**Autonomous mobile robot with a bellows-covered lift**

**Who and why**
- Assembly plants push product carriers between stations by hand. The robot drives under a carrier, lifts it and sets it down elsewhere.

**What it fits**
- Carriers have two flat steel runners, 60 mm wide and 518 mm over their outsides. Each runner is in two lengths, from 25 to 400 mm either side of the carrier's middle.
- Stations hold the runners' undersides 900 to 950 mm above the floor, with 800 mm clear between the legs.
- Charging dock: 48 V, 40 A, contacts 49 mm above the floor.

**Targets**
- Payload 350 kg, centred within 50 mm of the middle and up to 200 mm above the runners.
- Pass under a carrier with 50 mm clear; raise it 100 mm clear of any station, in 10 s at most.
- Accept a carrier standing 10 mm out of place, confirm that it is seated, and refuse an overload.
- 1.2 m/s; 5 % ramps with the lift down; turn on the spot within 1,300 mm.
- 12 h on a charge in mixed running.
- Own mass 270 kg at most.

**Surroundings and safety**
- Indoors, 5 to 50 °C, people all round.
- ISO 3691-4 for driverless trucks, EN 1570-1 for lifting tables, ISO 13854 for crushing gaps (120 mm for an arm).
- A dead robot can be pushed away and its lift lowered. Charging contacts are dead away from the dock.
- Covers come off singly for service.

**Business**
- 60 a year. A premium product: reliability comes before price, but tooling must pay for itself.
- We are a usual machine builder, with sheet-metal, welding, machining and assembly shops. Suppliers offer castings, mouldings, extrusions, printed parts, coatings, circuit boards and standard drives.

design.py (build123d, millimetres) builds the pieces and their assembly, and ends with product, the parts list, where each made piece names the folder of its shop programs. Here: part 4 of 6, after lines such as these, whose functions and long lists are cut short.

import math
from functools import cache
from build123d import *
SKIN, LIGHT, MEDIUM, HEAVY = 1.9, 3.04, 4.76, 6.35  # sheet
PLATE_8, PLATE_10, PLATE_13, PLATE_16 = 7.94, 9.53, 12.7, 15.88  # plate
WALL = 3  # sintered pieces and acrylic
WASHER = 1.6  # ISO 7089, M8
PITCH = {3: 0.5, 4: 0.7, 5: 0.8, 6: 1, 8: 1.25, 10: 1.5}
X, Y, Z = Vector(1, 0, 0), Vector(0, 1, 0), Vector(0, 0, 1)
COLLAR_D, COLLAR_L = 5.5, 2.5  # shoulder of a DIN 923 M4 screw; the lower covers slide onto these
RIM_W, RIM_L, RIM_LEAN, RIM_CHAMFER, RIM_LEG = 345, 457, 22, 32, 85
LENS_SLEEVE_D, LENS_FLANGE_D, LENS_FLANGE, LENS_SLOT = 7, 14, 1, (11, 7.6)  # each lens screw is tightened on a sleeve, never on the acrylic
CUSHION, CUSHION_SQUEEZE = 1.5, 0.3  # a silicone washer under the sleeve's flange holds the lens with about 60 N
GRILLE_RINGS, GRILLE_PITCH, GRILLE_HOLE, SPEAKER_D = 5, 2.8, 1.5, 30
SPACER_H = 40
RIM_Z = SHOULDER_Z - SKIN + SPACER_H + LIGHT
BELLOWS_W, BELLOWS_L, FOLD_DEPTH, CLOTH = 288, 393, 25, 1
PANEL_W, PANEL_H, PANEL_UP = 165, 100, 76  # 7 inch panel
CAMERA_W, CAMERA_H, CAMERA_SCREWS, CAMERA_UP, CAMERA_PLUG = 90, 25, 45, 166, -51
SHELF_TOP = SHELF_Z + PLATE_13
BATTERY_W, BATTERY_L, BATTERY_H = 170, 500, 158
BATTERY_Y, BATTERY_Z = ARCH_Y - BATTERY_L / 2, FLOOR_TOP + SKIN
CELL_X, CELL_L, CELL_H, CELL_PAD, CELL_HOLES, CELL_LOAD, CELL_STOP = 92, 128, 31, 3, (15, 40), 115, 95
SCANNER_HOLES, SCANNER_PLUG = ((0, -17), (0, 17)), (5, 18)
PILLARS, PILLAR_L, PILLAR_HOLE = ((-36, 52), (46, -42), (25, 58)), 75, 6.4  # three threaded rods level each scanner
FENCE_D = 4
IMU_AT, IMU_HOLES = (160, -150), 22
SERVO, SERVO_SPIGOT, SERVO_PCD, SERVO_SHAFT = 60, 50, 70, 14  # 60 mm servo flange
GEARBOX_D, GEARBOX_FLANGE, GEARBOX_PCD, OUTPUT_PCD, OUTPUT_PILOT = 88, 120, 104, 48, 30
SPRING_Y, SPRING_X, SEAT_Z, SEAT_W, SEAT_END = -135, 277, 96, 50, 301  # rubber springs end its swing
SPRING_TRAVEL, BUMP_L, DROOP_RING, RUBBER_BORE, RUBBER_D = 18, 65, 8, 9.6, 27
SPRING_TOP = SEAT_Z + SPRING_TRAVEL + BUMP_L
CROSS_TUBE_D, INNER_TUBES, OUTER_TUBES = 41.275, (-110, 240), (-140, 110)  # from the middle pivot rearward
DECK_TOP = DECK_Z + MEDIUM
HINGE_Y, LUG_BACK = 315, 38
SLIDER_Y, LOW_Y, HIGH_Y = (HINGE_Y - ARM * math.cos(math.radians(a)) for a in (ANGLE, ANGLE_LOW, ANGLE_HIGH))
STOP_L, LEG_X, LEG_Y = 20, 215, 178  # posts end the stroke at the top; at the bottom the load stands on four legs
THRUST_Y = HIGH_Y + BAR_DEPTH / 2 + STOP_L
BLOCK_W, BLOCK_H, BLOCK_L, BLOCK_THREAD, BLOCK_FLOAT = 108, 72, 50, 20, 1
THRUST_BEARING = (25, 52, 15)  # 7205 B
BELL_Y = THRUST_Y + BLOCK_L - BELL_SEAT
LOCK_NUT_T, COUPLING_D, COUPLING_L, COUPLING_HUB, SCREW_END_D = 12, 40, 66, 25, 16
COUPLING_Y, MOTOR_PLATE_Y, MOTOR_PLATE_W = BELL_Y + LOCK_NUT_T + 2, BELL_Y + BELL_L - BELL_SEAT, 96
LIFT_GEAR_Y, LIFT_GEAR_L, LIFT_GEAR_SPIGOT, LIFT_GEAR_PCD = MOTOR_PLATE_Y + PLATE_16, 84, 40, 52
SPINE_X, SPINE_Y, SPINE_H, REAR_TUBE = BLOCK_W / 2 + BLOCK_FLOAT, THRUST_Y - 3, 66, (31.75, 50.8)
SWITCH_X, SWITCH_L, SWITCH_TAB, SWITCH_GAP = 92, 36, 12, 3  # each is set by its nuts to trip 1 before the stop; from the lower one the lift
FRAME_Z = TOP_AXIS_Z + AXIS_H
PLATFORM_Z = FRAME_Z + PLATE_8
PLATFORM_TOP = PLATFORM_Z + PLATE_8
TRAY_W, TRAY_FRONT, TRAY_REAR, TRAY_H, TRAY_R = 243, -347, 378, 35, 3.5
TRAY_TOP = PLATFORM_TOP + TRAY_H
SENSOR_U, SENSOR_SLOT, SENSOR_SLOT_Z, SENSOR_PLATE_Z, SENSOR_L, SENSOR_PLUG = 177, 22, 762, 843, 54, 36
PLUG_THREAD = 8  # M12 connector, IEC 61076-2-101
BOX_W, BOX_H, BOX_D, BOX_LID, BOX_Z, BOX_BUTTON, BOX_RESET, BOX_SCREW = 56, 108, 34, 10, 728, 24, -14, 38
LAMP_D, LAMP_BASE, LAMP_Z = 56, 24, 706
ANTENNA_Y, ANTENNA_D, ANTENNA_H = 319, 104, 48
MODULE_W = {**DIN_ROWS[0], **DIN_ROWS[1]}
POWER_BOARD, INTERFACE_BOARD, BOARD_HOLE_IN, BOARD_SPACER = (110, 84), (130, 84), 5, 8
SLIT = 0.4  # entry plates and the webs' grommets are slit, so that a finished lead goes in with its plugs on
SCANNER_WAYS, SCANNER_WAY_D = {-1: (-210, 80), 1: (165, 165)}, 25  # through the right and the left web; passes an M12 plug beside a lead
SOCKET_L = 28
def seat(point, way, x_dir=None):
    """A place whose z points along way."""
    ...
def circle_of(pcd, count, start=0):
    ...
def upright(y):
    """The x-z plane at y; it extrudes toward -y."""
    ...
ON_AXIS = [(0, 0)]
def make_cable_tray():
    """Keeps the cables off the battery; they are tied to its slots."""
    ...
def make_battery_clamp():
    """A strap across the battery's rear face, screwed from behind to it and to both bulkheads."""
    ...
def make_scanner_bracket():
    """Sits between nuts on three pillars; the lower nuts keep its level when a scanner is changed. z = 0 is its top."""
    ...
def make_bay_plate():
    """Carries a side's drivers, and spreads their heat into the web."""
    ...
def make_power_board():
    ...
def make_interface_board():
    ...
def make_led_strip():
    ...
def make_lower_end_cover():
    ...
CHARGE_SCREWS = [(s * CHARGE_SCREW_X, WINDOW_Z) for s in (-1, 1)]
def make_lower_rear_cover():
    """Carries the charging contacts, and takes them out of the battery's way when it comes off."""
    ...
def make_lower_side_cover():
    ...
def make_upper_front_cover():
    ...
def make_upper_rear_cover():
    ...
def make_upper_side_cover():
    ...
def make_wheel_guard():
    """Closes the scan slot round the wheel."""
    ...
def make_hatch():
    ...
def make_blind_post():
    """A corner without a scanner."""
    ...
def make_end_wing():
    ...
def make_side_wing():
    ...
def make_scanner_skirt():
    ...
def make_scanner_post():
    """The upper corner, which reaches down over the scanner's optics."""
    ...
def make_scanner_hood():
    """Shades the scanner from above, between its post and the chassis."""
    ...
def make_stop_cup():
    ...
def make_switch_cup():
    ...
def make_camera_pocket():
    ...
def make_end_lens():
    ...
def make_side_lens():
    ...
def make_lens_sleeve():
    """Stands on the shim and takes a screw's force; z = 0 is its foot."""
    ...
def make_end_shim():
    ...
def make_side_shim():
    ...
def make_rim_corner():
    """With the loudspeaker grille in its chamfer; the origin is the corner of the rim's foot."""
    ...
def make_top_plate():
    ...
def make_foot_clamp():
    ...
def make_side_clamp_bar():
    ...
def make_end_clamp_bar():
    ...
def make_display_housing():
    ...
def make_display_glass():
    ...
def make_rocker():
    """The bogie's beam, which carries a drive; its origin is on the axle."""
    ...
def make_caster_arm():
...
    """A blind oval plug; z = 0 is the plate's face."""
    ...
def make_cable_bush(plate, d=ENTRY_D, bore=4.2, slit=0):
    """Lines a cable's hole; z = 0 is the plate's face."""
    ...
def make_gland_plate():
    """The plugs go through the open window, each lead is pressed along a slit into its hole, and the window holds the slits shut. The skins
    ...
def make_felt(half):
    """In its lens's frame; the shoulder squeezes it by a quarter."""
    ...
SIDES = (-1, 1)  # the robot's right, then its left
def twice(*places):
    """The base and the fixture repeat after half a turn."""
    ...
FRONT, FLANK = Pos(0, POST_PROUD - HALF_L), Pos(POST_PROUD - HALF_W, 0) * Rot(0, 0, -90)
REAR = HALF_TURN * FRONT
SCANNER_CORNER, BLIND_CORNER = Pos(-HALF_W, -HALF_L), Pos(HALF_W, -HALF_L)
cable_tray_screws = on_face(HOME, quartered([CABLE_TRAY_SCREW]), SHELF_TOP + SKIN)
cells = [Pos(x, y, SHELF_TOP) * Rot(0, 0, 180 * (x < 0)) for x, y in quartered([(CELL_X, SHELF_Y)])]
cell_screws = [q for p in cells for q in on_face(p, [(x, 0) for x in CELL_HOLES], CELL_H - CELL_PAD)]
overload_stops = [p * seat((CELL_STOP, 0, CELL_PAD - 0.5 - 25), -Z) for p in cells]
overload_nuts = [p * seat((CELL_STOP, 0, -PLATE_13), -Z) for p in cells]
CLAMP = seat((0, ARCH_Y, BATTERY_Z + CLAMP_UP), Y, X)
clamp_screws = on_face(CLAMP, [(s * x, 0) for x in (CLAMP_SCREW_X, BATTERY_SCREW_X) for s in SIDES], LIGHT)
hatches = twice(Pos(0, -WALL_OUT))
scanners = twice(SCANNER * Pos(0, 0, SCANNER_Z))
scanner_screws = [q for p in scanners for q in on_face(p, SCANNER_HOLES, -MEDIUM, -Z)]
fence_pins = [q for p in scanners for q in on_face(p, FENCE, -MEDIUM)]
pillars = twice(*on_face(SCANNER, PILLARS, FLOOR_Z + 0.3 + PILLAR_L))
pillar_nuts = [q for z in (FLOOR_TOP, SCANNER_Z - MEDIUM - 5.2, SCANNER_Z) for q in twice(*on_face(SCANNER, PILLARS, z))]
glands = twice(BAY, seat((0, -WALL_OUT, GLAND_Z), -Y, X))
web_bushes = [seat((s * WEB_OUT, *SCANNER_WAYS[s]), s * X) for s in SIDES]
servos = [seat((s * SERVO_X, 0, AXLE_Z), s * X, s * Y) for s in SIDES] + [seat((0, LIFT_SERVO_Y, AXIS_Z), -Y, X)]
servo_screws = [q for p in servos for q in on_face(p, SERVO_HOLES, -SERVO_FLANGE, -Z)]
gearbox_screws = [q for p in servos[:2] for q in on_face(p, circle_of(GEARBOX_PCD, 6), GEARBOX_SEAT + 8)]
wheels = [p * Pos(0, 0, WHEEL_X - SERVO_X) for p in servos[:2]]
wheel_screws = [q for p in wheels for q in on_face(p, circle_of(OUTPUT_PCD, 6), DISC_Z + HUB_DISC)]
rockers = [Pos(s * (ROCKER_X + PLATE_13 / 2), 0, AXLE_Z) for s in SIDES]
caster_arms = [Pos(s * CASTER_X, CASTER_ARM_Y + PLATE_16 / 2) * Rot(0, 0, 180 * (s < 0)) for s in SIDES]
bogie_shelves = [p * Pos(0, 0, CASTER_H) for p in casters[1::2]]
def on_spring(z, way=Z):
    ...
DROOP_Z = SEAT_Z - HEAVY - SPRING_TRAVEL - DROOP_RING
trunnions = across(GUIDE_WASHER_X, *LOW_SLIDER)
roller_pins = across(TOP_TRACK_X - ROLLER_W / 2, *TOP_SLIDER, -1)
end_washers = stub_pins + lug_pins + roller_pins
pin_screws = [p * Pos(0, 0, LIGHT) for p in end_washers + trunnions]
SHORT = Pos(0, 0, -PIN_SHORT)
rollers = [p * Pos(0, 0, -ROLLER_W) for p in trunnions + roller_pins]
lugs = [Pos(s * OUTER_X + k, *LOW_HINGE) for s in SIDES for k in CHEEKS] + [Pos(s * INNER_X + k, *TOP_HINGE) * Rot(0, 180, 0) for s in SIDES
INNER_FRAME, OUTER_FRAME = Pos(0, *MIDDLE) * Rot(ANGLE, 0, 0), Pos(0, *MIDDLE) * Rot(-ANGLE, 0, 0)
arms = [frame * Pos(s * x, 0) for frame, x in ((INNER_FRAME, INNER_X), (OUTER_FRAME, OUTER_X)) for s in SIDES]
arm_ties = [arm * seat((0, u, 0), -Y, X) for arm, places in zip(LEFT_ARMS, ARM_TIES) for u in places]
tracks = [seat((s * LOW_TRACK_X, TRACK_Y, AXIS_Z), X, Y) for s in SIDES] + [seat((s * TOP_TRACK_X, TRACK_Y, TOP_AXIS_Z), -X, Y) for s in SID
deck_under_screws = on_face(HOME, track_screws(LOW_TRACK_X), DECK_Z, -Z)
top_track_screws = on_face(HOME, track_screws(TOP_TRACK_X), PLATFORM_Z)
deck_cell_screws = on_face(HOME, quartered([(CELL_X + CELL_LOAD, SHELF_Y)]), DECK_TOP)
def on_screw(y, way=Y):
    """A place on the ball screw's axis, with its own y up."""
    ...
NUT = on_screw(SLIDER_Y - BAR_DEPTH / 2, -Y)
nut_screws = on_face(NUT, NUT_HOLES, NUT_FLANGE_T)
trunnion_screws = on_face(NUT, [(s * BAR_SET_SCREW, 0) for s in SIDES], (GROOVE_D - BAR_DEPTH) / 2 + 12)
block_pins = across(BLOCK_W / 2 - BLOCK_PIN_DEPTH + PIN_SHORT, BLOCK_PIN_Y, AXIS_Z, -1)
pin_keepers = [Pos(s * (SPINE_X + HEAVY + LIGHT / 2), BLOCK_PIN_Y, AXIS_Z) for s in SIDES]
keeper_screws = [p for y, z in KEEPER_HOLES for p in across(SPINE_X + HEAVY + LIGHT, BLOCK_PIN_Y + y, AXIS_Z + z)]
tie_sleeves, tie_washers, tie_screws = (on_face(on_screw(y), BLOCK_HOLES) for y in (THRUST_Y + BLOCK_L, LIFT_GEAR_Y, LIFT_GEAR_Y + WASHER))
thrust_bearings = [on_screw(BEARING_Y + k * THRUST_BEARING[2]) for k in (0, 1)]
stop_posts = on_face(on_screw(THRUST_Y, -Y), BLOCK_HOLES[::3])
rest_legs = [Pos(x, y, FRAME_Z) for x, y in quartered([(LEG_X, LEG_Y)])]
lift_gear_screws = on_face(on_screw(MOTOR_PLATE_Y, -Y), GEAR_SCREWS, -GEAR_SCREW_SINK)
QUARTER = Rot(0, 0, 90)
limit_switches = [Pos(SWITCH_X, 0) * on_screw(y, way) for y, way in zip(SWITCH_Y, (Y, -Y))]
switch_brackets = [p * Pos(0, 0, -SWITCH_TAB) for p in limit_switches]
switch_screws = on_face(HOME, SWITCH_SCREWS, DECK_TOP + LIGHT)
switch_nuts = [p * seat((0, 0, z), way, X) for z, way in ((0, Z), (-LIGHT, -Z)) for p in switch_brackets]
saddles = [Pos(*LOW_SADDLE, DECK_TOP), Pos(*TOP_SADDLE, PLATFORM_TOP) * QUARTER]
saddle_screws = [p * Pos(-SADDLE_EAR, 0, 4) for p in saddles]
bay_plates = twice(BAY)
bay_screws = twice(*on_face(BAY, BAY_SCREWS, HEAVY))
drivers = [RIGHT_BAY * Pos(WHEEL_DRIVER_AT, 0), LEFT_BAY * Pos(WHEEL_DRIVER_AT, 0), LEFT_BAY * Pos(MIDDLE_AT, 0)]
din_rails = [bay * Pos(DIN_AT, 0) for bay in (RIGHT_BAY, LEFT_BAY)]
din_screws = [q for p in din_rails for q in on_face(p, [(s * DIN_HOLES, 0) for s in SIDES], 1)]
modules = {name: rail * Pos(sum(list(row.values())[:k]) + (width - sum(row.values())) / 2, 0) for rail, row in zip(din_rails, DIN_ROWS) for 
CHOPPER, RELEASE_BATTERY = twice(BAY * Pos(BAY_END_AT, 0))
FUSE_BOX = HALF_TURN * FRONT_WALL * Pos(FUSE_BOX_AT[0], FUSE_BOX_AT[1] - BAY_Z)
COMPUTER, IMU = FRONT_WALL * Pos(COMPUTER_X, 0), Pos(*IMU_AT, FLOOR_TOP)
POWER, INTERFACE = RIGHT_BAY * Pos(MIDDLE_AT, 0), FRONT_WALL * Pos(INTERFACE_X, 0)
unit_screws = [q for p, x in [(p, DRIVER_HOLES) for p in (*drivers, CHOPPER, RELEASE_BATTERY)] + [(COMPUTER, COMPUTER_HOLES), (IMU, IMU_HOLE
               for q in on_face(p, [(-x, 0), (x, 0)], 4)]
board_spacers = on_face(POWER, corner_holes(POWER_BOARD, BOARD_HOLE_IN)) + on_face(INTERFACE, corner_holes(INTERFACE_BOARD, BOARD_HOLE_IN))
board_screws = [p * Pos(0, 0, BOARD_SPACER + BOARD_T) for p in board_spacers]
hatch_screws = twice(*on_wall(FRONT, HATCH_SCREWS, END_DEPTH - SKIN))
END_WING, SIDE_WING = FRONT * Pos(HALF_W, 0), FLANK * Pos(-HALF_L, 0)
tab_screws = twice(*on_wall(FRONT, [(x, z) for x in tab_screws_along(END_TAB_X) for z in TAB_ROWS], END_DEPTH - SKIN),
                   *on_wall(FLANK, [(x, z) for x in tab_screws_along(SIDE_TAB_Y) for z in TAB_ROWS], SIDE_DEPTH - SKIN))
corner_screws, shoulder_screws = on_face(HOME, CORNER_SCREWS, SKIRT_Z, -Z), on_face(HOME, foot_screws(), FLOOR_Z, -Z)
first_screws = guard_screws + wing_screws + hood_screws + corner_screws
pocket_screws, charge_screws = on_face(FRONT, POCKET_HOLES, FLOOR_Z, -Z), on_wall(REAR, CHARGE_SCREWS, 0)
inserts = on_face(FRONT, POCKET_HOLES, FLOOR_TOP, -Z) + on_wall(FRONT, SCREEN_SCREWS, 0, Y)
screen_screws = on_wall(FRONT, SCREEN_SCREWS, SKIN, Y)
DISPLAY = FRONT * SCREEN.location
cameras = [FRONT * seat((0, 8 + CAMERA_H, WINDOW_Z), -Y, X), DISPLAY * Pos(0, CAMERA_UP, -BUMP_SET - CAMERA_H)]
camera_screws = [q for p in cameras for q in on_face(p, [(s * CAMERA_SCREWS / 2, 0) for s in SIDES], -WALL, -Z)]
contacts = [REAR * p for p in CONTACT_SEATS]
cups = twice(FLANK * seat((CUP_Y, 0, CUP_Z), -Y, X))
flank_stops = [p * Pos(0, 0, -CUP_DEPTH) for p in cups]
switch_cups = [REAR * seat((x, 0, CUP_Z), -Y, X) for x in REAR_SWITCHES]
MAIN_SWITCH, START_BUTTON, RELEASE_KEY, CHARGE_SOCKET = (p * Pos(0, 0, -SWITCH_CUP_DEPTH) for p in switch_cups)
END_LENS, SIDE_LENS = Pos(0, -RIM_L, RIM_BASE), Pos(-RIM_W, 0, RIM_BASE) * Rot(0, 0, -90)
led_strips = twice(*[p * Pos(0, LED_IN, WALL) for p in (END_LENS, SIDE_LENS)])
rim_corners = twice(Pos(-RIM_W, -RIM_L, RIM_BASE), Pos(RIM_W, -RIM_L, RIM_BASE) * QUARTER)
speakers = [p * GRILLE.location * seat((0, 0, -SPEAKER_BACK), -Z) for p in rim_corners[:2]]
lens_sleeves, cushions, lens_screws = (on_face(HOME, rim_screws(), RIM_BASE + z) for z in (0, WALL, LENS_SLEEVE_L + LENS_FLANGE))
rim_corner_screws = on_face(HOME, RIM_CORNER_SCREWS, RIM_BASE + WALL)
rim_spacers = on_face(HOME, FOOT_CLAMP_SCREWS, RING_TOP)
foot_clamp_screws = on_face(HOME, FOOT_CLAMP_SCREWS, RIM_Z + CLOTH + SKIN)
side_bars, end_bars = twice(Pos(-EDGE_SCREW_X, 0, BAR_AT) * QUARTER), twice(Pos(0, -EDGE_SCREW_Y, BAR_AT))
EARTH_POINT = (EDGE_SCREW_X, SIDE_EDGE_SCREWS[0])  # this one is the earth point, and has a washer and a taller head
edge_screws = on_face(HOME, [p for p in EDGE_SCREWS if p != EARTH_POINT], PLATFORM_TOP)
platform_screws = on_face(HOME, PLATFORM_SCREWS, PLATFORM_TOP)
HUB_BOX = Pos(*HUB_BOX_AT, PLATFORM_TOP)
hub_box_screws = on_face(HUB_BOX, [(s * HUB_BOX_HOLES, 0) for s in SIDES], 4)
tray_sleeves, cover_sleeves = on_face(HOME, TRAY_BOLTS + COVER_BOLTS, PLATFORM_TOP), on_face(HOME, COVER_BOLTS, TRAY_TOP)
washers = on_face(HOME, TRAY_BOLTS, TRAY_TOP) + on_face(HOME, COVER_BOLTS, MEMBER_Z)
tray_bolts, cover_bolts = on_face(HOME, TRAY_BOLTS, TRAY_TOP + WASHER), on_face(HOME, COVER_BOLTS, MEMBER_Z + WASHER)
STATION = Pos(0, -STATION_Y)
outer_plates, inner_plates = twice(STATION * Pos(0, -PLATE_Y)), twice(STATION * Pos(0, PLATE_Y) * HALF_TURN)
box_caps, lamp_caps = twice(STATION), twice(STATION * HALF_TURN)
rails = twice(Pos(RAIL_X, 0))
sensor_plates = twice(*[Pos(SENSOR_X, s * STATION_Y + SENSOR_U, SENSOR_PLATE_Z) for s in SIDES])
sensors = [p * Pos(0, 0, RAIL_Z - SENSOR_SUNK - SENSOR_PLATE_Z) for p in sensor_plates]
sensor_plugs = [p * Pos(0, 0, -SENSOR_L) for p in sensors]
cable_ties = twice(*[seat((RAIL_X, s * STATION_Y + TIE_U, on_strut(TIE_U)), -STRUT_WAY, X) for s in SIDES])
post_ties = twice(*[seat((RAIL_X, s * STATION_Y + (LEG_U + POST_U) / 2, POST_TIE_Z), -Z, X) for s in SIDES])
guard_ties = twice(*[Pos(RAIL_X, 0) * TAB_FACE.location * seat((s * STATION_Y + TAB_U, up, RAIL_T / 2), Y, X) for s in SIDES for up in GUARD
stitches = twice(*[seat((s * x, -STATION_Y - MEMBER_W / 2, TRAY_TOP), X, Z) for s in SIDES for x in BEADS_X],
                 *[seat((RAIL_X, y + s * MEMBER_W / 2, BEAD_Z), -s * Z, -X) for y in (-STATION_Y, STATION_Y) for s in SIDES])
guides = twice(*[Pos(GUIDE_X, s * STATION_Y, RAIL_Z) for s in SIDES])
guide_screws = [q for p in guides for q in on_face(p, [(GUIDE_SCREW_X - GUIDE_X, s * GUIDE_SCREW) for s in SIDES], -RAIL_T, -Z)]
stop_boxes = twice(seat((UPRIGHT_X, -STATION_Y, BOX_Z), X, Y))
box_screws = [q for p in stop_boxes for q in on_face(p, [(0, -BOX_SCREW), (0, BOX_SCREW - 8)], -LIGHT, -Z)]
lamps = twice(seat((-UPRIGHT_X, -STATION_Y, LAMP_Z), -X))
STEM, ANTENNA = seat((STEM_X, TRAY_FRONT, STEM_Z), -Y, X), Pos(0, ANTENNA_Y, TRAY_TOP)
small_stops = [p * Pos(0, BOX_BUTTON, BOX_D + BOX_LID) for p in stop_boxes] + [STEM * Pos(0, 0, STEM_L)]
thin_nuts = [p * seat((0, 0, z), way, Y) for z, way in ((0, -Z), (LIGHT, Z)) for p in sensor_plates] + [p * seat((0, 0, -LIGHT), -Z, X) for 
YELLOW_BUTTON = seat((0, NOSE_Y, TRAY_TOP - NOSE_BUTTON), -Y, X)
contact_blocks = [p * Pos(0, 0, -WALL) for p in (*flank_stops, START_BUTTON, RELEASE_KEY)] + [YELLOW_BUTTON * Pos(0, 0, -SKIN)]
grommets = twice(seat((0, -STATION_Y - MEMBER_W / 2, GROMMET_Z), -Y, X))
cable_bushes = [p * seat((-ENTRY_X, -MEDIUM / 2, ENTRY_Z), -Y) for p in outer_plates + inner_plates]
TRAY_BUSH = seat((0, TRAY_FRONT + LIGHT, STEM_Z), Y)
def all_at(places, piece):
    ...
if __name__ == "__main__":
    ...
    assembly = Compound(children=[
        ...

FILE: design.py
        *all_at([p * SHORT for p in trunnions], make_trunnion()),  # Trunnion
        *all_at([p * SHORT for p in roller_pins], make_roller_pin()),  # Roller pin
        *all_at(end_washers, make_end_washer()),  # End washer
        *all_at(trunnions, make_guide_washer()),  # Guide washer
        *all_at(pin_screws, make_cap_screw(8, 16)),  # Pin screw
        *all_at(rockers, make_rocker()),  # Rocker
        *all_at(caster_arms, make_caster_arm()),  # Caster arm
        *all_at(bogie_shelves, make_bogie_shelf()),  # Bogie shelf
        *all_at(on_spring(SEAT_Z - HEAVY), make_spring_seat()),  # Spring seat
        *all_at(on_spring(SEAT_Z + SPRING_TRAVEL), make_ring(RUBBER_BORE, RUBBER_D, BUMP_L)),  # Bump sleeve
        *all_at(on_spring(DROOP_Z), make_ring(RUBBER_BORE, RUBBER_D, DROOP_RING)),  # Droop ring
        *all_at(on_spring(DROOP_Z - 2), make_ring(10.5, 20, 2)),  # Spring washer
        *all_at(on_spring(DROOP_Z - 2, -Z), make_cap_screw(10, 140)),  # Spring bolt
        *all_at(on_spring(SPRING_TOP + PLATE_10), make_nut(10, 16, 8.4)),  # Spring nut
        *all_at(servos, make_servo_stator()),  # Servo stator
        *all_at(servos, make_servo_rotor()),  # Servo rotor
        *all_at(servos, make_servo_brake()),  # Servo brake
        *all_at(servos, make_servo_encoder()),  # Servo encoder
        *all_at(servo_screws, make_cap_screw(5, 16)),  # Servo screw
        *all_at(servos[:2], make_hub_gearbox()),  # Hub gearbox
        *all_at(servos[:2], make_sun()),  # Hub sun
        *all_at(servos[:2], make_hub_output()),  # Hub output
        *all_at(gearbox_screws, make_cap_screw(6, 20)),  # Gearbox screw
        *all_at(wheels, make_wheel_hub()),  # Wheel hub
        *all_at(wheels, make_tyre()),  # Tyre
        *all_at(wheel_screws, make_cap_screw(8, 20)),  # Wheel screw
        *all_at(cells, make_load_cell()),  # Load cell
        *all_at(cell_screws, make_cap_screw(10, 40)),  # Cell screw
        *all_at(overload_stops, make_set_screw(8, 25)),  # Overload stop
        *all_at(overload_nuts, make_nut(8, 13, 6.8)),  # Overload nut
        Pos(0, 0, SHELF_TOP) * make_cable_tray(),  # Cable tray-1
        *all_at(cable_tray_screws, make_button_screw(4, 8)),  # Cable tray screw
        *all_at(glands, make_gland_plate()),  # Gland plate
        *all_at(web_bushes, make_cable_bush(MEDIUM, SCANNER_WAY_D, 14, SLIT)),  # Web bush
        Pos(0, BATTERY_Y, BATTERY_Z) * make_battery(),  # Battery-1
        CLAMP * make_battery_clamp(),  # Battery clamp-1
        *all_at(clamp_screws[:2], make_cap_screw(5, 10)),  # Clamp screw
        *all_at(clamp_screws[2:], make_cap_screw(5, 10)),  # Battery screw
        *all_at(pillars, make_rod(6, PILLAR_L)),  # Pillar
        *all_at(pillar_nuts, make_nut(6, 10, 5.2)),  # Pillar nut
        *all_at(scanners, make_scanner_bracket()),  # Scanner bracket
        *all_at(fence_pins, make_dowel(FENCE_D, 10)),  # Fence pin
        *all_at(scanners, make_scanner()),  # Scanner
        *all_at([p * Pos(0, 0, SCANNER_BODY) for p in scanners], make_scanner_optics()),  # Scanner optics
        *all_at(scanner_screws, make_cap_screw(5, 12)),  # Scanner screw
        Pos(0, 0, DECK_TOP) * make_deck(),  # Deck-1
        *all_at([Pos(s * (SPINE_X + HEAVY / 2), SPINE_Y, DECK_TOP) for s in SIDES], make_spine()),  # Spine
        Pos(0, HINGE_Y + LUG_BACK + REAR_TUBE[0] / 2, DECK_TOP + REAR_TUBE[1] / 2) * make_rear_tube(),  # Rear tube-1
        *all_at(lugs, make_lug()),  # Lug
        *all_at(deck_cell_screws, make_cap_screw(10, 25)),  # Deck screw
        *all_at(arms, make_arm()),  # Arm
        *all_at([INNER_FRAME * Pos(0, u) for u in INNER_TUBES], make_inner_cross_tube()),  # Inner cross tube
        *all_at([OUTER_FRAME * Pos(0, u) for u in OUTER_TUBES], make_outer_cross_tube()),  # Outer cross tube
        *all_at(arm_ties, make_arm_tie()),  # Arm tie
        *all_at(rollers, make_roller_sleeve()),  # Roller sleeve
        *all_at(rollers, make_roller()),  # Roller
        *all_at(tracks, make_track()),  # Track
        *all_at(deck_under_screws + top_track_screws, make_cap_screw(8, 20)),  # Frame screw
        on_screw(SLIDER_Y, -Y) * make_crossbar(),  # Crossbar-1
        *all_at(trunnion_screws, make_set_screw(8, 12)),  # Trunnion screw
        on_screw(0) * make_ball_screw(),  # Ball screw-1
        NUT * make_ball_nut(),  # Ball nut-1
        *all_at(nut_screws, make_cap_screw(8, 30)),  # Nut screw
        on_screw(THRUST_Y + BLOCK_L) * make_thrust_block(),  # Thrust block-1
        *all_at(block_pins, make_block_pin()),  # Block pin
        *all_at(pin_keepers, make_pin_keeper()),  # Pin keeper
        *all_at(keeper_screws, make_cap_screw(5, 10)),  # Keeper screw
        *all_at(tie_sleeves, make_tie_sleeve()),  # Tie sleeve
        *all_at(tie_washers, make_ring(8.4, 16, WASHER)),  # Block washer
        *all_at(tie_screws, make_cap_screw(8, 110)),  # Block screw
        *all_at(thrust_bearings, make_ring(THRUST_BEARING[0], 36, THRUST_BEARING[2])),  # Thrust inner ring
        *all_at(thrust_bearings, make_ring(36.02, *THRUST_BEARING[1:])),  # Thrust outer ring
        on_screw(BELL_Y) * make_bell_tube(),  # Bell tube-1
        on_screw(BELL_Y) * make_lock_nut(),  # Lock nut-1
        *all_at(stop_posts, make_spacer(8, 13, STOP_L, 10)),  # Stop post
        on_screw(COUPLING_Y) * make_coupling_hub(SCREW_END_D),  # Screw hub-1
        on_screw(COUPLING_Y) * make_spider(),  # Spider-1
        on_screw(COUPLING_Y + COUPLING_L, -Y) * QUARTER * make_coupling_hub(SERVO_SHAFT),  # Gear hub-1
        on_screw(MOTOR_PLATE_Y, -Y) * make_motor_plate(),  # Motor plate-1
        servos[2] * make_lift_gearbox(),  # Lift gearbox-1
        servos[2] * make_sun(),  # Lift sun-1
        servos[2] * QUARTER * make_lift_output(),  # Lift output-1
        *all_at(lift_gear_screws, make_cap_screw(5, 16)),  # Lift gear screw
        *all_at(switch_brackets, make_switch_bracket()),  # Switch bracket
        *all_at(switch_screws, make_cap_screw(4, 8)),  # Switch screw
        *all_at(limit_switches, make_sensor(SWITCH_L, 0)),  # Limit switch
        *all_at(switch_nuts, make_nut(12, 18, 6)),  # Switch nut
        *all_at(saddles, make_saddle()),  # Cable saddle
        *all_at(saddle_screws, make_cap_screw(4, 10)),  # Saddle screw
        Pos(0, 0, FRAME_Z) * make_upper_frame(),  # Upper frame-1

        *all_at(rest_legs, make_rest_leg()),  # Rest leg
        *all_at(bay_plates, make_bay_plate()),  # Bay plate
        *all_at(bay_screws, make_cap_screw(4, 12)),  # Bay screw
        *all_at(drivers, make_driver()),  # Servo driver
        *all_at(din_rails, make_din_rail()),  # DIN rail
        *all_at(din_screws, make_button_screw(4, 6)),  # Rail screw
        *all_at([modules[k] for k in ("contactor 1", "contactor 2", "charge contactor")], make_din_module(MODULE_W["contactor 1"])),  # Contactor
        modules["fuse"] * make_din_module(MODULE_W["fuse"]),  # Main fuse-1
        modules["converter"] * make_din_module(MODULE_W["converter"]),  # Converter-1
        modules["precharge relay"] * make_din_module(MODULE_W["precharge relay"]),  # Precharge relay-1
        modules["terminals"] * make_din_module(MODULE_W["terminals"]),  # Terminal strip-1
        modules["safety"] * make_din_module(MODULE_W["safety"]),  # Safety controller-1
        modules["speed monitor"] * make_din_module(MODULE_W["speed monitor"]),  # Speed monitor-1
        modules["brake relay"] * make_din_module(MODULE_W["brake relay"]),  # Brake relay-1
        modules["ethernet"] * make_din_module(MODULE_W["ethernet"]),  # Ethernet switch-1
        CHOPPER * make_bay_unit(9),  # Brake chopper-1
        RELEASE_BATTERY * make_bay_unit(0),  # Release battery-1
        FUSE_BOX * make_fuse_box(),  # Charge fuse box-1
        COMPUTER * make_computer(),  # Computer-1
        IMU * make_eared_box(54, 32, 16, IMU_HOLES),  # Inertial sensor-1
        *all_at(unit_screws, make_cap_screw(4, 10)),  # Unit screw
        *all_at(board_spacers, make_spacer(3, 5.5, BOARD_SPACER, 5)),  # Board spacer
        POWER * Pos(0, 0, BOARD_SPACER) * make_power_board(),  # Power board-1
        INTERFACE * Pos(0, 0, BOARD_SPACER) * make_interface_board(),  # Interface board-1
        *all_at(board_screws, make_cap_screw(3, 6)),  # Board screw
        *all_at(hatches, make_hatch()),  # Hatch
        *all_at(twice(FLANK), make_wheel_guard()),  # Wheel guard
        *all_at(first_screws + hatch_screws + tab_screws, make_button_screw(4, 8)),  # Cover screw
        *all_at(shoulder_screws, make_shoulder_screw(4, COLLAR_D, COLLAR_L)),  # Shoulder screw
        *all_at(twice(BLIND_CORNER), make_blind_post()),  # Blind post
        *all_at(twice(SCANNER_CORNER), make_scanner_skirt()),  # Scanner skirt
        *all_at(twice(END_WING), make_end_wing()),  # End wing
        *all_at(twice(SIDE_WING), make_side_wing()),  # Side wing
        *all_at(twice(SCANNER_CORNER), make_scanner_post()),  # Scanner post
        *all_at(twice(SCANNER_CORNER), make_scanner_hood()),  # Scanner hood
        FRONT * make_lower_end_cover(),  # Lower end cover-1
        REAR * make_lower_rear_cover(),  # Lower rear cover-1
        *all_at(twice(FLANK), make_lower_side_cover()),  # Lower side cover
        FRONT * make_upper_front_cover(),  # Upper front cover-1
        REAR * make_upper_rear_cover(),  # Upper rear cover-1
        *all_at(twice(FLANK), make_upper_side_cover()),  # Upper side cover
        FRONT * make_camera_pocket(),  # Camera pocket-1
        FRONT * make_display_housing(),  # Display housing-1
        DISPLAY * Pos(0, 0, -WALL) * make_display_glass(),  # Display glass-1
        DISPLAY * Pos(0, PANEL_UP, -WALL - 7) * make_box(PANEL_W, PANEL_H, 7, 1),  # Display panel-1
        *all_at(inserts, make_insert(4, 8)),  # Insert
        *all_at(pocket_screws, make_button_screw(4, 12)),  # Pocket screw
        *all_at(screen_screws, make_button_screw(4, 10)),  # Display screw
        *all_at(cameras, make_camera()),  # Depth camera
        *all_at(cameras, make_camera_face()),  # Camera face
        *all_at(camera_screws, make_cap_screw(3, 8)),  # Camera screw
        REAR * make_charge_block(),  # Charge block-1
        *all_at(contacts[:2], make_charge_contact(CONTACT_W)),  # Charge contact
        contacts[2] * make_charge_contact(PILOT_W),  # Pilot contact-1
        *all_at(charge_screws, make_button_screw(4, 10)),  # Charge screw
        *all_at(cups, make_stop_cup()),  # Stop cup
        *all_at(switch_cups, make_switch_cup()),  # Switch cup
        *all_at(flank_stops, make_stop_collar(44, NECK)),  # Flank stop collar
        *all_at(flank_stops, make_mushroom(40)),  # Flank mushroom
        *all_at(contact_blocks, make_contact_block(30, 40)),  # Contact block
        MAIN_SWITCH * make_switch_knob(),  # Main switch knob-1
        MAIN_SWITCH * Pos(0, 0, -WALL) * make_contact_block(46, 36),  # Main switch-1
        RELEASE_KEY * make_release_key(),  # Release key-1
        CHARGE_SOCKET * make_charge_socket(),  # Charge socket-1
        CHARGE_SOCKET * seat((0, 0, -WALL), -Z) * make_nut(22, 28, 6),  # Socket nut-1
        *all_at([START_BUTTON, YELLOW_BUTTON], make_bezel()),  # Button bezel
        *all_at([START_BUTTON, YELLOW_BUTTON], make_button_cap()),  # Button cap
        *all_at(twice(END_LENS), make_end_shim()),  # End shim
        *all_at(twice(SIDE_LENS), make_side_shim()),  # Side shim
        *all_at(twice(END_LENS), make_end_lens()),  # End lens
        *all_at(twice(SIDE_LENS), make_side_lens()),  # Side lens
        *all_at(twice(END_LENS), make_felt(RIM_W)),  # End felt
        *all_at(twice(SIDE_LENS), make_felt(RIM_L)),  # Side felt
        *all_at(led_strips, make_led_strip()),  # LED strip
        *all_at(rim_corners, make_rim_corner()),  # Rim corner
        *all_at(speakers, make_dome(SPEAKER_D, 5, 3)),  # Loudspeaker
        *all_at(cushions, make_ring(LENS_SLEEVE_D, LENS_FLANGE_D, CUSHION)),  # Lens cushion
        *all_at(lens_sleeves, make_lens_sleeve()),  # Lens sleeve
        *all_at(lens_screws, make_button_screw(4, 14)),  # Lens screw
        *all_at(rim_corner_screws, make_button_screw(4, 12)),  # Rim screw
        *all_at(rim_spacers, make_spacer(4, 7, SPACER_H, 6)),  # Rim spacer
        Pos(0, 0, RIM_Z - LIGHT) * make_top_plate(),  # Top plate-1
        Pos(0, 0, RIM_Z) * make_bellows(),  # Bellows-1
        Pos(0, 0, RIM_Z + CLOTH) * make_foot_clamp(),  # Foot clamp-1
        *all_at(foot_clamp_screws, make_button_screw(4, 12)),  # Foot clamp screw
        *all_at(side_bars, make_side_clamp_bar()),  # Side clamp bar
        *all_at(end_bars, make_end_clamp_bar()),  # End clamp bar
        Pos(0, 0, PLATFORM_Z) * make_platform(),  # Platform-1
        *all_at(edge_screws, make_button_screw(5, 16)),  # Edge screw
        Pos(*EARTH_POINT, PLATFORM_TOP) * make_earth_screw(),  # Earth screw-1
        *all_at(platform_screws, make_cap_screw(8, 16)),  # Platform screw
        HUB_BOX * make_terminal_box(),  # Terminal box-1
        *all_at(hub_box_screws, make_cap_screw(4, 12)),  # Terminal box screw
        Pos(0, 0, TRAY_TOP) * make_tray(),  # Tray-1
        *all_at(tray_sleeves, make_tray_sleeve()),  # Tray sleeve
        *all_at(cover_sleeves, make_cover_sleeve()),  # Cover sleeve
        *all_at(washers, make_ring(8.4, 16, WASHER)),  # Washer
        *all_at(tray_bolts, make_cap_screw(8, 55)),  # Tray bolt
        *all_at(cover_bolts, make_cap_screw(8, 80)),  # Cover bolt
        *all_at(outer_plates, make_outer_cross_plate()),  # Outer cross plate
        *all_at(inner_plates, make_inner_cross_plate()),  # Inner cross plate
        *all_at(box_caps, make_box_cap()),  # Box cap
        *all_at(lamp_caps, make_lamp_cap()),  # Lamp cap
        *all_at(twice(STATION), make_cross_cover()),  # Cross cover
        *all_at(grommets, make_grommet()),  # Grommet
        *all_at(cable_bushes, make_cable_bush(MEDIUM)),  # Cable bush
        TRAY_BUSH * make_cable_bush(LIGHT),  # Tray bush-1
        *all_at(rails, make_rail()),  # Rail
        *all_at(sensor_plates, make_sensor_plate()),  # Sensor plate
        *all_at(stitches, make_stitch()),  # Stitch weld
        *all_at(sensors, make_sensor(SENSOR_L, 2)),  # Carrier sensor
        *all_at(cable_ties, make_cable_tie()),  # Cable tie
        *all_at(post_ties, make_post_tie()),  # Post tie
        *all_at(guard_ties, make_guard_tie()),  # Guard tie
        *all_at([p * Pos(0, 0, -2) for p in sensors], make_dome(11, 2, 1)),  # Sensor face
        *all_at(sensor_plugs, make_plug_nut()),  # Plug nut
        *all_at(sensor_plugs, make_sensor_plug()),  # Sensor plug
        *all_at(thin_nuts, make_nut(12, 18, 6)),  # Thin nut
        *all_at(guides, make_guide_block()),  # Guide block
        *all_at(guide_screws, make_button_screw(5, 20)),  # Guide screw
        *all_at(stop_boxes, make_stop_box()),  # Stop box
        *all_at([p * Pos(0, 0, BOX_D) for p in stop_boxes], make_box(BOX_W, BOX_H, BOX_LID, 4)),  # Stop box lid
        *all_at(box_screws, make_cap_screw(4, 12)),  # Box screw
        *all_at(small_stops[:2], make_stop_collar(32, 0)),  # Box stop collar
        *all_at(small_stops[:2], make_mushroom(28)),  # Box mushroom
        *all_at([p * Pos(0, BOX_RESET, BOX_D + BOX_LID) for p in stop_boxes], make_reset_button()),  # Box reset button
        STEM * make_stop_stem(),  # Stop stem-1
        small_stops[2] * make_stop_collar(32, 0),  # Stem stop collar-1
        small_stops[2] * make_mushroom(28),  # Stem mushroom-1
        *all_at(lamps, make_lamp_base()),  # Lamp base
        *all_at([p * Pos(0, 0, LAMP_BASE) for p in lamps], make_dome(LAMP_D, 30, 27)),  # Lamp dome
        *all_at([p * seat((0, 0, -LIGHT), -Z) for p in lamps], make_nut(22, 28, 6)),  # Lamp nut
        Pos(0, TRAY_FRONT, TRAY_TOP) * make_nose(),  # Nose-1
        Pos(0, TRAY_FRONT, TRAY_TOP) * make_nose_weld(),  # Nose weld-1
        ANTENNA * make_dome(ANTENNA_D, ANTENNA_H, 30, 12),  # Antenna-1
    ])

    def made(folder, material, finish, **more):
        return {"folder": folder, "material": material, "finish": finish, **more}

    def bought(name, finish, grams, *threads, **more):
        return {"bought": name, "finish": finish, "grams": grams, **({"threads": [t for group in threads for t in group]} if threads else {}), **more}

    def threads(d, points, start, end, plane=Plane.XY, male=False, pitch=None):
        at = lambda x, y, z: tuple(plane.from_local_coords((x, y, z)))
        return [{"male": male, "d": d, "pitch": pitch or PITCH[d], "from": at(x, y, start), "to": at(x, y, end)} for x, y in points]

    STEEL, FRAME_STEEL, SHEET_AL, BAR_AL, PIN_STEEL = "mild steel S235", "structural steel S355", "aluminium 5052-H32", "aluminium 6061-T6", "alloy steel 42CrMo4"
    GREY, BLACK, WHITE, RED, ZINC, TINTED = "dark grey paint", "black paint", "white paint", "#d42a26 paint", "zinc steel", "#1b1d20 plastic"
    YELLOW, STOP_RED, DARK = "#f2cf12 plastic", "#d0281e plastic", "black plastic"
    SERVO_NAME = "servo motor 48 V 400 W, 60 mm flange, 1.27 Nm at 3000 rpm, with 24 V 1.5 Nm spring-applied brake and safe absolute encoder"
    HUB_GEAR = "planetary gearbox 25:1 for a 400 kg wheel, input clamp hub 14"  # two stages; the output runs on tapered rollers behind a lip seal
    LIFT_GEAR = "planetary gearbox 20:1, size 60, 44 Nm, input clamp hub 14"
    SCREW_NAME = "ball screw 32 x 10, 38 kN dynamic, with machined ends; flange nut DIN 69051 with wipers, lubricant reservoir and safety nut"
    CASTER = "twin-wheel swivel caster 100 mm, 250 kg, sealed ball races, plate with 9 holes at 80 x 60"
    COUPLING = "jaw coupling size 19, spider 64 Shore D, 26 Nm, keyed clamp hubs 14 and 16"
    SCANNER_NAME, CAMERA_NAME = "safety laser scanner 24 V 4 W, 270 degrees, with switched fields and Ethernet", "stereo depth camera 90 x 25 x 25, USB 5 V 2 W"
    CHARGER, FLANK_STOP = "charging contact block 48 V 40 A with a 24 V pilot contact, on a plug", "emergency stop head 40 mm for a 22 mm hole"
    BOX_STOP, STEM_STOP = "emergency stop station 24 V, 2 NC, with flush reset button", "emergency stop button on an M12 stem, 24 V, 2 NC"
    BUTTON, LAMP, SENSOR = "push button head for a 22 mm hole", "dome signal lamp 24 V 2 W, M22", "inductive proximity sensor M12 x 1, 24 V, flush, 4 mm on all metals"
    CORDSET, THRUST_NAME = "M12 socket, 4 poles, moulded on its lead", "sealed angular contact ball bearing 7205 B-2RS, 25 x 52 x 15"
    neck = threads(22, ON_AXIS, 0, -NECK, male=True, pitch=1.5)
    collar = threads(22, ON_AXIS, 0, 1 - NECK, pitch=1.5)
    stud = threads(12, ON_AXIS, 0, -12, male=True, pitch=1)
    servo_threads = threads(5, SERVO_HOLES, 0, 11)

    # Every screw in metal is set with medium threadlocker, except the lens screws: these go in dry, since it crazes acrylic.
    pieces = {
        **{name: made(name.lower().replace(" ", "_"), material, finish) for material, finish, names in [
            (FRAME_STEEL, GREY, ["Floor plate", "Right web", "Left web", "End wall", "Floor stay", "Bulkhead", "Caster shelf", "Cell shelf", "Spring bracket", "Top ring",
                                 "Battery tray", "Battery guide", "Boss", "Boss plate", "Rocker", "Caster arm", "Bogie shelf", "Spring seat", "Deck", "Spine", "Rear tube", "Lug", "Arm",
                                 "Inner cross tube", "Outer cross tube", "Upper frame", "Rest leg", "Prop lug"]),
            (FRAME_STEEL, "#f2c412 paint", ["Service prop"]),
            (FRAME_STEEL, BLACK, ["Rail"]),
            (STEEL, ZINC, ["Battery clamp", "Scanner bracket", "Switch bracket", "End washer", "Pin keeper", "Side clamp bar", "End clamp bar"]),
            (STEEL, BLACK, ["Tray", "Tray sleeve", "Outer cross plate", "Inner cross plate", "Box cap", "Lamp cap", "Cross cover", "Sensor plate", "Nose", "Foot clamp"]),
            (PIN_STEEL, "blackened steel", ["Stub pin", "Lug pin", "Trunnion", "Roller pin", "Block pin"]),
            ("wear steel 450 HB", "blackened steel", ["Track"]),
            ("phosphor bronze", "phosphor bronze", ["Guide washer"]),
            ("aluminium 7075-T6", "aluminium", ["Crossbar", "Thrust block"]),
            (BAR_AL, "aluminium", ["Bell tube", "Motor plate", "Wheel hub", "Bay plate", "Cover sleeve", "Tie sleeve", "Lens sleeve"]),
            (SHEET_AL, "aluminium", ["Cable tray"]),
            (BAR_AL, BLACK, ["Platform"]),
            (SHEET_AL, BLACK, ["Top plate", "End shim", "Side shim"]),
            (SHEET_AL, WHITE, ["Lower side cover", "Upper side cover", "Wheel guard", "Hatch", "End wing", "Side wing"]),
            (SHEET_AL, RED, ["Lower end cover", "Lower rear cover", "Upper front cover", "Upper rear cover"]),
            ("PA12", WHITE, ["Blind post", "Scanner skirt", "Scanner post", "Scanner hood"]),
            ("PA12", RED, ["Display housing", "Camera pocket", "Switch cup"]),
            ("PA12", BLACK, ["Rim corner"]),
            ("PA12", "#f2c412 paint", ["Stop cup"]),
            ("acrylic", TINTED, ["End lens", "Side lens", "Display glass"]),
            ("acetal (POM)", "#3a3a3c plastic", ["Guide block"]),
            ("FR4", "green plastic", ["Power board", "Interface board", "LED strip"]),
        ] for name in names},
        **{name: {"bought": standard, "finish": "stainless steel"} for name, standard in {
            "Tray bolt": "ISO4762 M8x55", "Cover bolt": "ISO4762 M8x80", "Edge screw": "ISO7380 M5x16", "Guide screw": "ISO7380 M5x20", "Washer": "ISO7089 M8"}.items()},
        **{name: {"bought": standard} for standard, names in {
            "ISO4762 M3x6": ["Board screw"], "ISO4762 M3x8": ["Camera screw"], "ISO4762 M4x8": ["Switch screw"], "ISO4762 M4x10": ["Unit screw", "Saddle screw"],
            "ISO4762 M4x12": ["Bay screw", "Box screw", "Terminal box screw"], "ISO4762 M5x10": ["Battery screw", "Clamp screw", "Keeper screw"], "ISO4762 M5x12": ["Scanner screw"],
            "ISO4762 M5x16": ["Servo screw", "Lift gear screw"], "ISO4762 M6x20": ["Gearbox screw"], "ISO4762 M8x12": ["Caster screw"],
            "ISO4762 M8x16": ["Pin screw", "Platform screw"], "ISO4762 M8x20": ["Wheel screw", "Frame screw"], "ISO4762 M8x30": ["Nut screw"], "ISO4762 M8x110": ["Block screw"],
            "ISO4762 M10x25": ["Deck screw"], "ISO4762 M10x40": ["Cell screw"], "ISO4762 M10x140": ["Spring bolt"],
            "ISO7380 M4x6": ["Rail screw"], "ISO7380 M4x8": ["Cover screw", "Cable tray screw"], "ISO7380 M4x10": ["Display screw", "Charge screw"],
            "ISO7380 M4x12": ["Pocket screw", "Rim screw", "Foot clamp screw"], "ISO7380 M4x14": ["Lens screw"], "ISO4026 M8x12": ["Trunnion screw"], "ISO4026 M8x25": ["Overload stop"], "ROD M6x75": ["Pillar"],
            "ISO4032 M6": ["Pillar nut"], "ISO4032 M8": ["Overload nut"], "ISO4032 M10": ["Spring nut"], "ISO4035 M12x1": ["Thin nut", "Switch nut"],
            "ISO7089 M10": ["Spring washer"], "INSERT M4x8": ["Insert"], "ISO2338 4x10": ["Fence pin"], "ISO7089 M8": ["Block washer"],
        }.items() for name in names},
        "Shoulder screw": bought("shoulder screw DIN 923 M4 x 2.5", ZINC, 2, threads(4, ON_AXIS, 0, -4.5, male=True)),
        "Earth screw": bought("socket cap screw M5 x 16 with captive contact washer, ISO 10644", "stainless steel", 5, threads(5, ON_AXIS, 0, -15, male=True)),
        "Prop screw": bought("shoulder screw DIN 923 M8 x 10", ZINC, 15, threads(8, ON_AXIS, 0, -11, male=True)),
        "Shim pack": bought("shim rings DIN 988 20 x 28, packed to 2", "steel", 5),
        "Lens cushion": bought("silicone washer 7 x 14 x 1.5, 50 Shore A", "black rubber", 0.2, material="silicone"),
        "Caster plate": bought(CASTER, ZINC, 600),
        "Caster fork": bought(CASTER, ZINC, 550),
        "Caster wheel": bought(CASTER, "#8c5a2b plastic", 700),
        "Bush": bought("lined flanged bush 20 x 23 x 16.5, ISO 3547", "phosphor bronze", 16),
        "Bump sleeve": bought("hollow rubber spring 27 x 65 for an M10 bolt", "black rubber", 40, material="rubber"),
        "Droop ring": bought("rubber buffer ring 27 x 8 for an M10 bolt", "black rubber", 5, material="rubber"),
        "Servo stator": bought(SERVO_NAME, BLACK, 1050),
        "Servo rotor": bought(SERVO_NAME, "steel", 400),
        "Servo brake": bought(SERVO_NAME, "aluminium", 450),
        "Servo encoder": bought(SERVO_NAME, DARK, 120),
        "Hub gearbox": bought(HUB_GEAR, "blackened steel", 2100, servo_threads),
        "Hub sun": bought(HUB_GEAR, "steel", 90),
        "Hub output": bought(HUB_GEAR, "steel", 750, threads(8, circle_of(OUTPUT_PCD, 6), OUTPUT_Z, OUTPUT_Z - 16)),
        "Tyre": bought("polyurethane tyre 200 x 40, 92 Shore A, 400 kg", "#8c5a2b plastic", 350),
        "Load cell": bought("shear beam load cell 250 kg, 2 mV/V", "stainless steel", 750, threads(10, [(CELL_LOAD, 0)], CELL_H, CELL_PAD)),
        "Battery": bought("LiFePO4 battery 48 V 40 Ah with BMS protection, fuse and thermistors, and a charge port of its own", "#27496d paint", 24000,
                          threads(5, BATTERY_THREADS, 0, 12, upright(BATTERY_L / 2))),
        "Scanner": bought(SCANNER_NAME, DARK, 550, threads(5, SCANNER_HOLES, 0, 10)),
        "Scanner optics": bought(SCANNER_NAME, TINTED, 120),
        "Roller sleeve": bought("track roller NUTR17, 17 x 40 x 21", "steel", 55),
        "Roller": bought("track roller NUTR17, 17 x 40 x 21", "steel", 95),
        "Ball screw": bought(SCREW_NAME, "steel", 1940, threads(25, ON_AXIS, BELL_Y - 2, COUPLING_Y, male=True, pitch=1.5)),
        "Ball nut": bought(SCREW_NAME, "steel", 1050),
        "Thrust inner ring": bought(THRUST_NAME, "steel", 55),
        "Thrust outer ring": bought(THRUST_NAME, "steel", 75),
        "Lock nut": bought("precision lock nut M25 x 1.5", "blackened steel", 55, threads(25, ON_AXIS, 0, LOCK_NUT_T, pitch=1.5)),
        "Stop post": bought("steel hex spacer M8 x 20, male-female", ZINC, 22, threads(8, ON_AXIS, 0, -10, male=True)),
        "Screw hub": bought(COUPLING, "aluminium", 75),
        "Spider": bought(COUPLING, "#2f8f4e plastic", 10),
        "Gear hub": bought(COUPLING, "aluminium", 78),
        "Lift gearbox": bought(LIFT_GEAR, "blackened steel", 850, servo_threads, threads(5, GEAR_SCREWS, LIFT_GEAR_L, LIFT_GEAR_L - 11)),
        "Lift sun": bought(LIFT_GEAR, "steel", 90),
        "Lift output": bought(LIFT_GEAR, "steel", 330),
        "Limit switch": bought("inductive limit switch M12 x 1, 24 V, 4 mm on all metals", "stainless steel", 22, threads(12, ON_AXIS, 0, -SWITCH_L, male=True, pitch=1)),
        "Cable saddle": bought("screw-on cable clamp for an 8 cable", DARK, 3),
        **{name: bought(f"cable tie 3.6 x {length}", DARK, 1, flexible=True) for name, length in (("Cable tie", 140), ("Post tie", 140), ("Guard tie", 140), ("Arm tie", 200))},
        "Stitch weld": bought("MAG welding wire G3Si1, laid as a fillet", BLACK, 3, material=STEEL),
        "Nose weld": bought("MAG welding wire G3Si1, laid as a bead", BLACK, 6, material=STEEL),
        "Gland plate": bought("split cable entry plate 96 x 42 for 21 leads with plugs, for 5 plate", "black rubber", 30, material="rubber"),
        "Web bush": bought("slit rubber grommet for a 25 hole in 5 plate", "black rubber", 3, material="rubber"),
        **{name: bought("self-adhesive felt tape 12 x 1", "black felt", 2, material="felt") for name in ("End felt", "Side felt")},
        "Servo driver": bought("servo driver 48 V 15 A, 35 A peak, CANopen, safe torque off, encoder loop-through, dynamic braking when off selected by jumper", "#2b2f36 paint", 330),
        "DIN rail": bought("DIN rail 35 x 7.5, EN 60715, 200 long", ZINC, 65),
        "Contactor": bought("DC contactor 48 V 63 A, coil 24 V, mirror contact, rail clip", "light grey plastic", 280),
        "Main fuse": bought("fuse holder with 50 A fuse, rail clip", "light grey plastic", 90),
        "Charge fuse box": bought("covered fuse box 58 V with a 50 A and a 15 A fuse and a minus bar", DARK, 140),
        "Converter": bought("DC/DC converter 48 V to 24 V 10 A, fused input, rail clip", "aluminium", 450),
        "Safety controller": bought("safety controller 24 V 6 W, PL e, rail clip", YELLOW, 480),
        "Speed monitor": bought("safe speed and position monitor 24 V 3 W for three encoders, PL e, rail clip", YELLOW, 180),
        "Brake relay": bought("safe brake relay 24 V, three outputs of 2 A with two contacts each, two auxiliary release inputs, rail clip", YELLOW, 180),
        "Precharge relay": bought("DC relay 60 V 6 A, coil 24 V, force-guided contacts, rail clip", "light grey plastic", 70),
        "Terminal strip": bought("spring terminal strip, 12 poles, rail clip", "light grey plastic", 50),
        "Brake chopper": bought("brake chopper 56 V with 2.7 ohm resistor, 60 W on a steel plate, 1.1 kW peak", "aluminium", 400),
        "Release battery": bought("NiMH buffer battery 24 V 0.8 Ah with charger and fuse", "#27496d paint", 450),
        "Ethernet switch": bought("Ethernet switch 24 V 3 W, 5 ports, rail clip", "#2b2f36 paint", 200),
        "Computer": bought("fanless computer 24 V 25 W with CAN, USB, Ethernet and Wi-Fi", "aluminium", 1100),
        "Inertial sensor": bought("inertial sensor, USB 5 V", "#e07a1f paint", 45),
        "Board spacer": bought("hex spacer M3 x 8, male-female", "brass", 2, threads(3, ON_AXIS, 0, -5, male=True), threads(3, ON_AXIS, BOARD_SPACER, 2)),
        "Rim spacer": bought("hex spacer M4 x 40, male-female", ZINC, 13, threads(4, ON_AXIS, 0, -6, male=True), threads(4, ON_AXIS, SPACER_H, SPACER_H - 12)),
        "Display panel": bought("display panel 7 inch, USB-C 5 V 3 W", DARK, 190),
        "Depth camera": bought(CAMERA_NAME, "aluminium", 68, threads(3, [(s * CAMERA_SCREWS / 2, 0) for s in SIDES], 0, 6)),
        "Camera face": bought(CAMERA_NAME, TINTED, 4),
        "Charge block": bought(CHARGER, DARK, 150, threads(4, CHARGE_SCREWS, 0, -10, upright(SKIN))),
        "Charge contact": bought(CHARGER, "copper", 26),
        "Pilot contact": bought(CHARGER, "copper", 8),
        "Flank stop collar": bought(FLANK_STOP, YELLOW, 15, neck),
        "Flank mushroom": bought(FLANK_STOP, STOP_RED, 15),
        "Contact block": bought("contact block 24 V, two channels, with M22 collar", "dark grey plastic", 30, collar),
        "Main switch knob": bought("rotary knob for a 22 mm hole", DARK, 20, neck),
        "Main switch": bought("main switch 48 V 63 A, with M22 collar", "dark grey plastic", 110, collar),
        "Release key": bought("key switch head, three positions with spring return to the middle, for a 22 mm hole", "chrome", 35, neck),

        "Charge socket": bought("charging socket 48 V 15 A, touch-proof, keyed, M22", DARK, 25, threads(22, ON_AXIS, 0, -SOCKET_L, male=True, pitch=1.5)),
        "Button bezel": bought(BUTTON, DARK, 10, neck),
        "Button cap": bought(BUTTON, YELLOW, 4),
        "Loudspeaker": bought("loudspeaker 30 mm, 8 ohm 1 W", DARK, 8),
        "Bellows": bought("rectangular pleated bellows 576 x 786, coated polyester fabric", "black rubber", 1800, material="fabric"),
        "Terminal box": bought("I/O terminal box 24 V, 14 ports, with safe inputs", "dark grey plastic", 260),
        "Grommet": bought("blind oval grommet 40 x 13", "black rubber", 5, material="rubber"),
        "Cable bush": bought("rubber grommet for a 10 hole in 5 plate, gripping a 4 cable", "black rubber", 1, material="rubber"),
        "Tray bush": bought("rubber grommet for a 10 hole in 3 sheet, gripping a 4 cable", "black rubber", 1, material="rubber"),
        "Carrier sensor": bought(SENSOR, "stainless steel", 25, threads(12, ON_AXIS, -2, -SENSOR_L, male=True, pitch=1)),
        "Sensor face": bought(SENSOR, "#7fb8e6 plastic", 1),
        "Plug nut": bought(CORDSET, "stainless steel", 6, threads(12, ON_AXIS, PLUG_THREAD, 0, pitch=1)),
        "Sensor plug": bought(CORDSET, "#f58a12 plastic", 8),
        "Stop box": bought(BOX_STOP, "#8d949b plastic", 130, threads(4, [(0, -BOX_SCREW), (0, BOX_SCREW - 8)], 0, 10)),
        "Stop box lid": bought(BOX_STOP, "#454a50 plastic", 40),
        "Box stop collar": bought(BOX_STOP, YELLOW, 8),
        "Box mushroom": bought(BOX_STOP, STOP_RED, 8),
        "Box reset button": bought(BOX_STOP, "#c9cdd2 plastic", 6),
        "Stop stem": bought(STEM_STOP, DARK, 25, stud),
        "Stem stop collar": bought(STEM_STOP, YELLOW, 8),
        "Stem mushroom": bought(STEM_STOP, STOP_RED, 8),
        "Lamp base": bought(LAMP, "#c9cdd2 plastic", 45, neck),
        "Lamp dome": bought(LAMP, "white plastic", 20),
        **{name: bought("panel nut M22 x 1.5", DARK, 3, threads(22, ON_AXIS, 0, 6, pitch=1.5)) for name in ("Lamp nut", "Socket nut")},
        "Antenna": bought("Wi-Fi and 5G dome antenna, M12 stud", "#2a2b2e plastic", 190, stud),
    }

    # ------------------------------------------------------------ copies by number, counted from 1
    def n(name, *numbers):
        return [f"{name}-{k}" for k in numbers]

    def run(name, count, first=1):
        return n(name, *range(first, first + count))

    def of(k, *names):
        return [f"{name}-{k}" for name in names]

    SIDE_NAMES, CORNER_NAMES = {1: "right", 2: "left"}, {1: "front right", 2: "rear right", 3: "front left", 4: "rear left"}
    WEBS = {1: "Right web-1", 2: "Left web-1"}
    RIGHT_MODULES = run("Contactor", 3) + of(1, "Main fuse", "Converter", "Precharge relay", "Terminal strip")
    LEFT_MODULES = of(1, "Ethernet switch", "Safety controller", "Speed monitor", "Brake relay")

    def servo_body(k):
        return of(k, "Servo stator", "Servo brake", "Servo encoder") + run("Servo screw", 4, 4 * k - 3)

    def pin_ends(*numbers):
        return n("End washer", *numbers) + n("Pin screw", *numbers)

    SLIDER_SHIMS, TOP_SHIMS, MIDDLE_SHIMS, LOW_SHIMS = (run("Shim pack", 4, first) for first in (5, 9, 13, 17))  # the inner two of each, then the outer two

    def caster_top(k):
        return [f"Caster plate-{k}", *run("Caster screw", 4, 4 * k - 3)]

    fixture_frame = ["Tray-1", "Nose-1"] + [c for name in ("Outer cross plate", "Inner cross plate", "Box cap", "Lamp cap", "Rail") for c in run(name, 2)] + run("Sensor plate", 4)
    platform_counts = {
        "Upper frame": 1, "Rest leg": 4, "Platform": 1, "Side clamp bar": 2, "End clamp bar": 2, "Edge screw": len(edge_screws), "Earth screw": 1, "Platform screw": 4,
        "Terminal box": 1, "Terminal box screw": 2, "Tray sleeve": 12, "Cover sleeve": 4, "Washer": 12, "Tray bolt": 8, "Cover bolt": 4, "Cross cover": 2, "Stitch weld": len(stitches),
        "Grommet": 2, "Cable bush": 4, "Tray bush": 1, "Cable tie": 4, "Post tie": 4, "Guard tie": 8, "Carrier sensor": 4, "Sensor face": 4, "Sensor plug": 4, "Plug nut": 4,
        "Thin nut": 10, "Guide block": 4, "Guide screw": 8, "Stop box": 2, "Stop box lid": 2, "Box screw": 4, "Box stop collar": 2, "Box mushroom": 2, "Stop stem": 1,
        "Stem stop collar": 1, "Stem mushroom": 1, "Lamp base": 2, "Lamp dome": 2, "Lamp nut": 2, "Antenna": 1, "Box reset button": 2, "Nose weld": 1}
    bodies = {
        "base": ["Floor plate-1"],
        **{f"{side} rocker": [*of(k, "Rocker", "Caster arm", "Bogie shelf", "Spring seat", "Hub gearbox"), f"Boss-{2 + k}", *run("Bush", 2, 2 * k - 1), *servo_body(k),
                              *run("Gearbox screw", 6, 6 * k - 5), *caster_top(2 * k)] for k, side in SIDE_NAMES.items()},
        **{f"{side} wheel": of(k, "Wheel hub", "Tyre", "Hub output") + run("Wheel screw", 6, 6 * k - 5) for k, side in SIDE_NAMES.items()},
        **{f"{side} rotor": of(k, "Servo rotor", "Hub sun") for k, side in SIDE_NAMES.items()},
        **{f"{corner} fork": n("Caster fork", k) for k, corner in CORNER_NAMES.items()},
        **{f"{corner} caster": n("Caster wheel", k) for k, corner in CORNER_NAMES.items()},
        "crossbar": ["Crossbar-1", "Ball nut-1", *run("Nut screw", 6), *run("Trunnion", 2), *run("Trunnion screw", 2), *run("Roller sleeve", 2), *run("Guide washer", 2), *n("Pin screw", 11, 12),
                     *SLIDER_SHIMS],
        "screw": [*of(1, "Ball screw", "Lock nut", "Screw hub", "Spider", "Gear hub", "Lift output"), *run("Thrust inner ring", 2)],
        "lift rotor": ["Servo rotor-3", "Lift sun-1"],
        "inner frame": [*run("Arm", 2), *run("Inner cross tube", 2), *run("Boss", 6, 5), *run("Bush", 8, 5), *n("Stub pin", 3, 4), *pin_ends(3, 4), *n("Arm tie", 3, 4), *MIDDLE_SHIMS],
        "outer frame": [*run("Arm", 2, 3), *run("Outer cross tube", 2), *run("Boss", 6, 11), *run("Bush", 8, 13), *run("Roller pin", 2), *n("Roller sleeve", 3, 4), *pin_ends(9, 10), *n("Arm tie", 1, 2)],
        **{f"{side} {level} roller": n("Roller", k + more) for level, more in (("lower", 0), ("upper", 2)) for k, side in SIDE_NAMES.items()},
        "platform": [*fixture_frame, *[c for name, count in platform_counts.items() for c in run(name, count)], *run("Lug", 4, 5), *n("Lug pin", 3, 4), *pin_ends(7, 8),
                     *n("Track", 3, 4), *run("Frame screw", 4, 5), "Contact block-5", *of(2, "Button bezel", "Button cap", "Cable saddle", "Saddle screw"), *TOP_SHIMS],
        **{f"{side} prop": n("Service prop", k) for k, side in SIDE_NAMES.items()},
    }

    def joined(kind, one, *others):
        return [[one, other, kind] for other in others]

    # All welds are MAG fillets; the fixture's are stitched, and only their beads are drawn
    # Wrapped bushes and dowel pins are drawn at their nominal sizes; their own tolerances give the interference
    # The inserts are knurled and melted in, the tyres cast onto their hubs, and the LED strips held by foam tape
    joins = [
        *joined("weld", "Floor plate-1", *WEBS.values(), "Battery tray-1", *run("Battery guide", 2), *run("Bulkhead", 4), *run("Floor stay", 4)),
        *joined("weld", "Top ring-1", *WEBS.values(), *run("End wall", 2), *run("Prop lug", 2)),
        *[j for k, web in WEBS.items() for j in joined("weld", web, *run("End wall", 2), *run("Cell shelf", 2), *n("Bulkhead", 2 * k - 1, 2 * k), *of(k, "Caster shelf", "Boss", "Boss plate", "Spring bracket"))],
        *[j for k in SIDE_NAMES for j in [[f"Boss plate-{k}", f"Boss-{k}", "weld"], *joined("weld", f"Caster shelf-{k}", f"Bulkhead-{2 * k - 1}", "End wall-1")]],
        *[j for k in (1, 2) for j in joined("weld", f"Cell shelf-{k}", *n("Bulkhead", k, k + 2)) + joined("weld", f"End wall-{k}", *n("Floor stay", 2 * k - 1, 2 * k))],
        *[j for k in SIDE_NAMES for j in joined("weld", f"Rocker-{k}", f"Boss-{2 + k}", *of(k, "Spring seat", "Caster arm")) + joined("weld", *of(k, "Caster arm", "Bogie shelf"))],
        *joined("weld", "Deck-1", *run("Spine", 2), "Rear tube-1", *run("Lug", 4)),
        *joined("weld", "Rear tube-1", *run("Spine", 2), *run("Lug", 4)),
        *joined("weld", "Upper frame-1", *run("Lug", 4, 5), *run("Rest leg", 4)),
        *[j for k in SIDE_NAMES for j in joined("weld", f"Arm-{k}", *run("Inner cross tube", 2), *n("Boss", 4 + k, 6 + k, 8 + k))],
        *[j for k in SIDE_NAMES for j in joined("weld", f"Arm-{2 + k}", *run("Outer cross tube", 2), *n("Boss", 10 + k, 12 + k, 14 + k))],
        *joined("weld", "Tray-1", "Nose-1", *run("Outer cross plate", 2), *run("Inner cross plate", 2), *run("Tray sleeve", 12)),
        *joined("weld", "Nose weld-1", "Tray-1", "Nose-1"),
        *[j for k in (1, 2) for plate in of(k, "Outer cross plate", "Inner cross plate") for j in joined("weld", plate, *of(k, "Box cap", "Lamp cap"), *run("Rail", 2))],
        *[j for k in (1, 2) for j in joined("weld", f"Rail-{k}", *n("Sensor plate", 2 * k - 1, 2 * k), *run("Stitch weld", 4, 10 * k - 3))],
        *[j for k in (1, 2) for j in joined("weld", f"Outer cross plate-{k}", *run("Stitch weld", 6, 10 * k - 9))],
        *[j for k, boss in enumerate((3, 4, 5, 6, 7, 8, 11, 12, 13, 14)) for j in joined("press", f"Boss-{boss}", *run("Bush", 2, 2 * k + 1))],
        *[[pin, f"Boss-{boss}", "press"] for pin, boss in zip(run("Stub pin", 4) + run("Roller pin", 2), (1, 2, 9, 10, 15, 16))],
        *[[f"Wheel hub-{k}", f"Tyre-{k}", "glue"] for k in SIDE_NAMES],
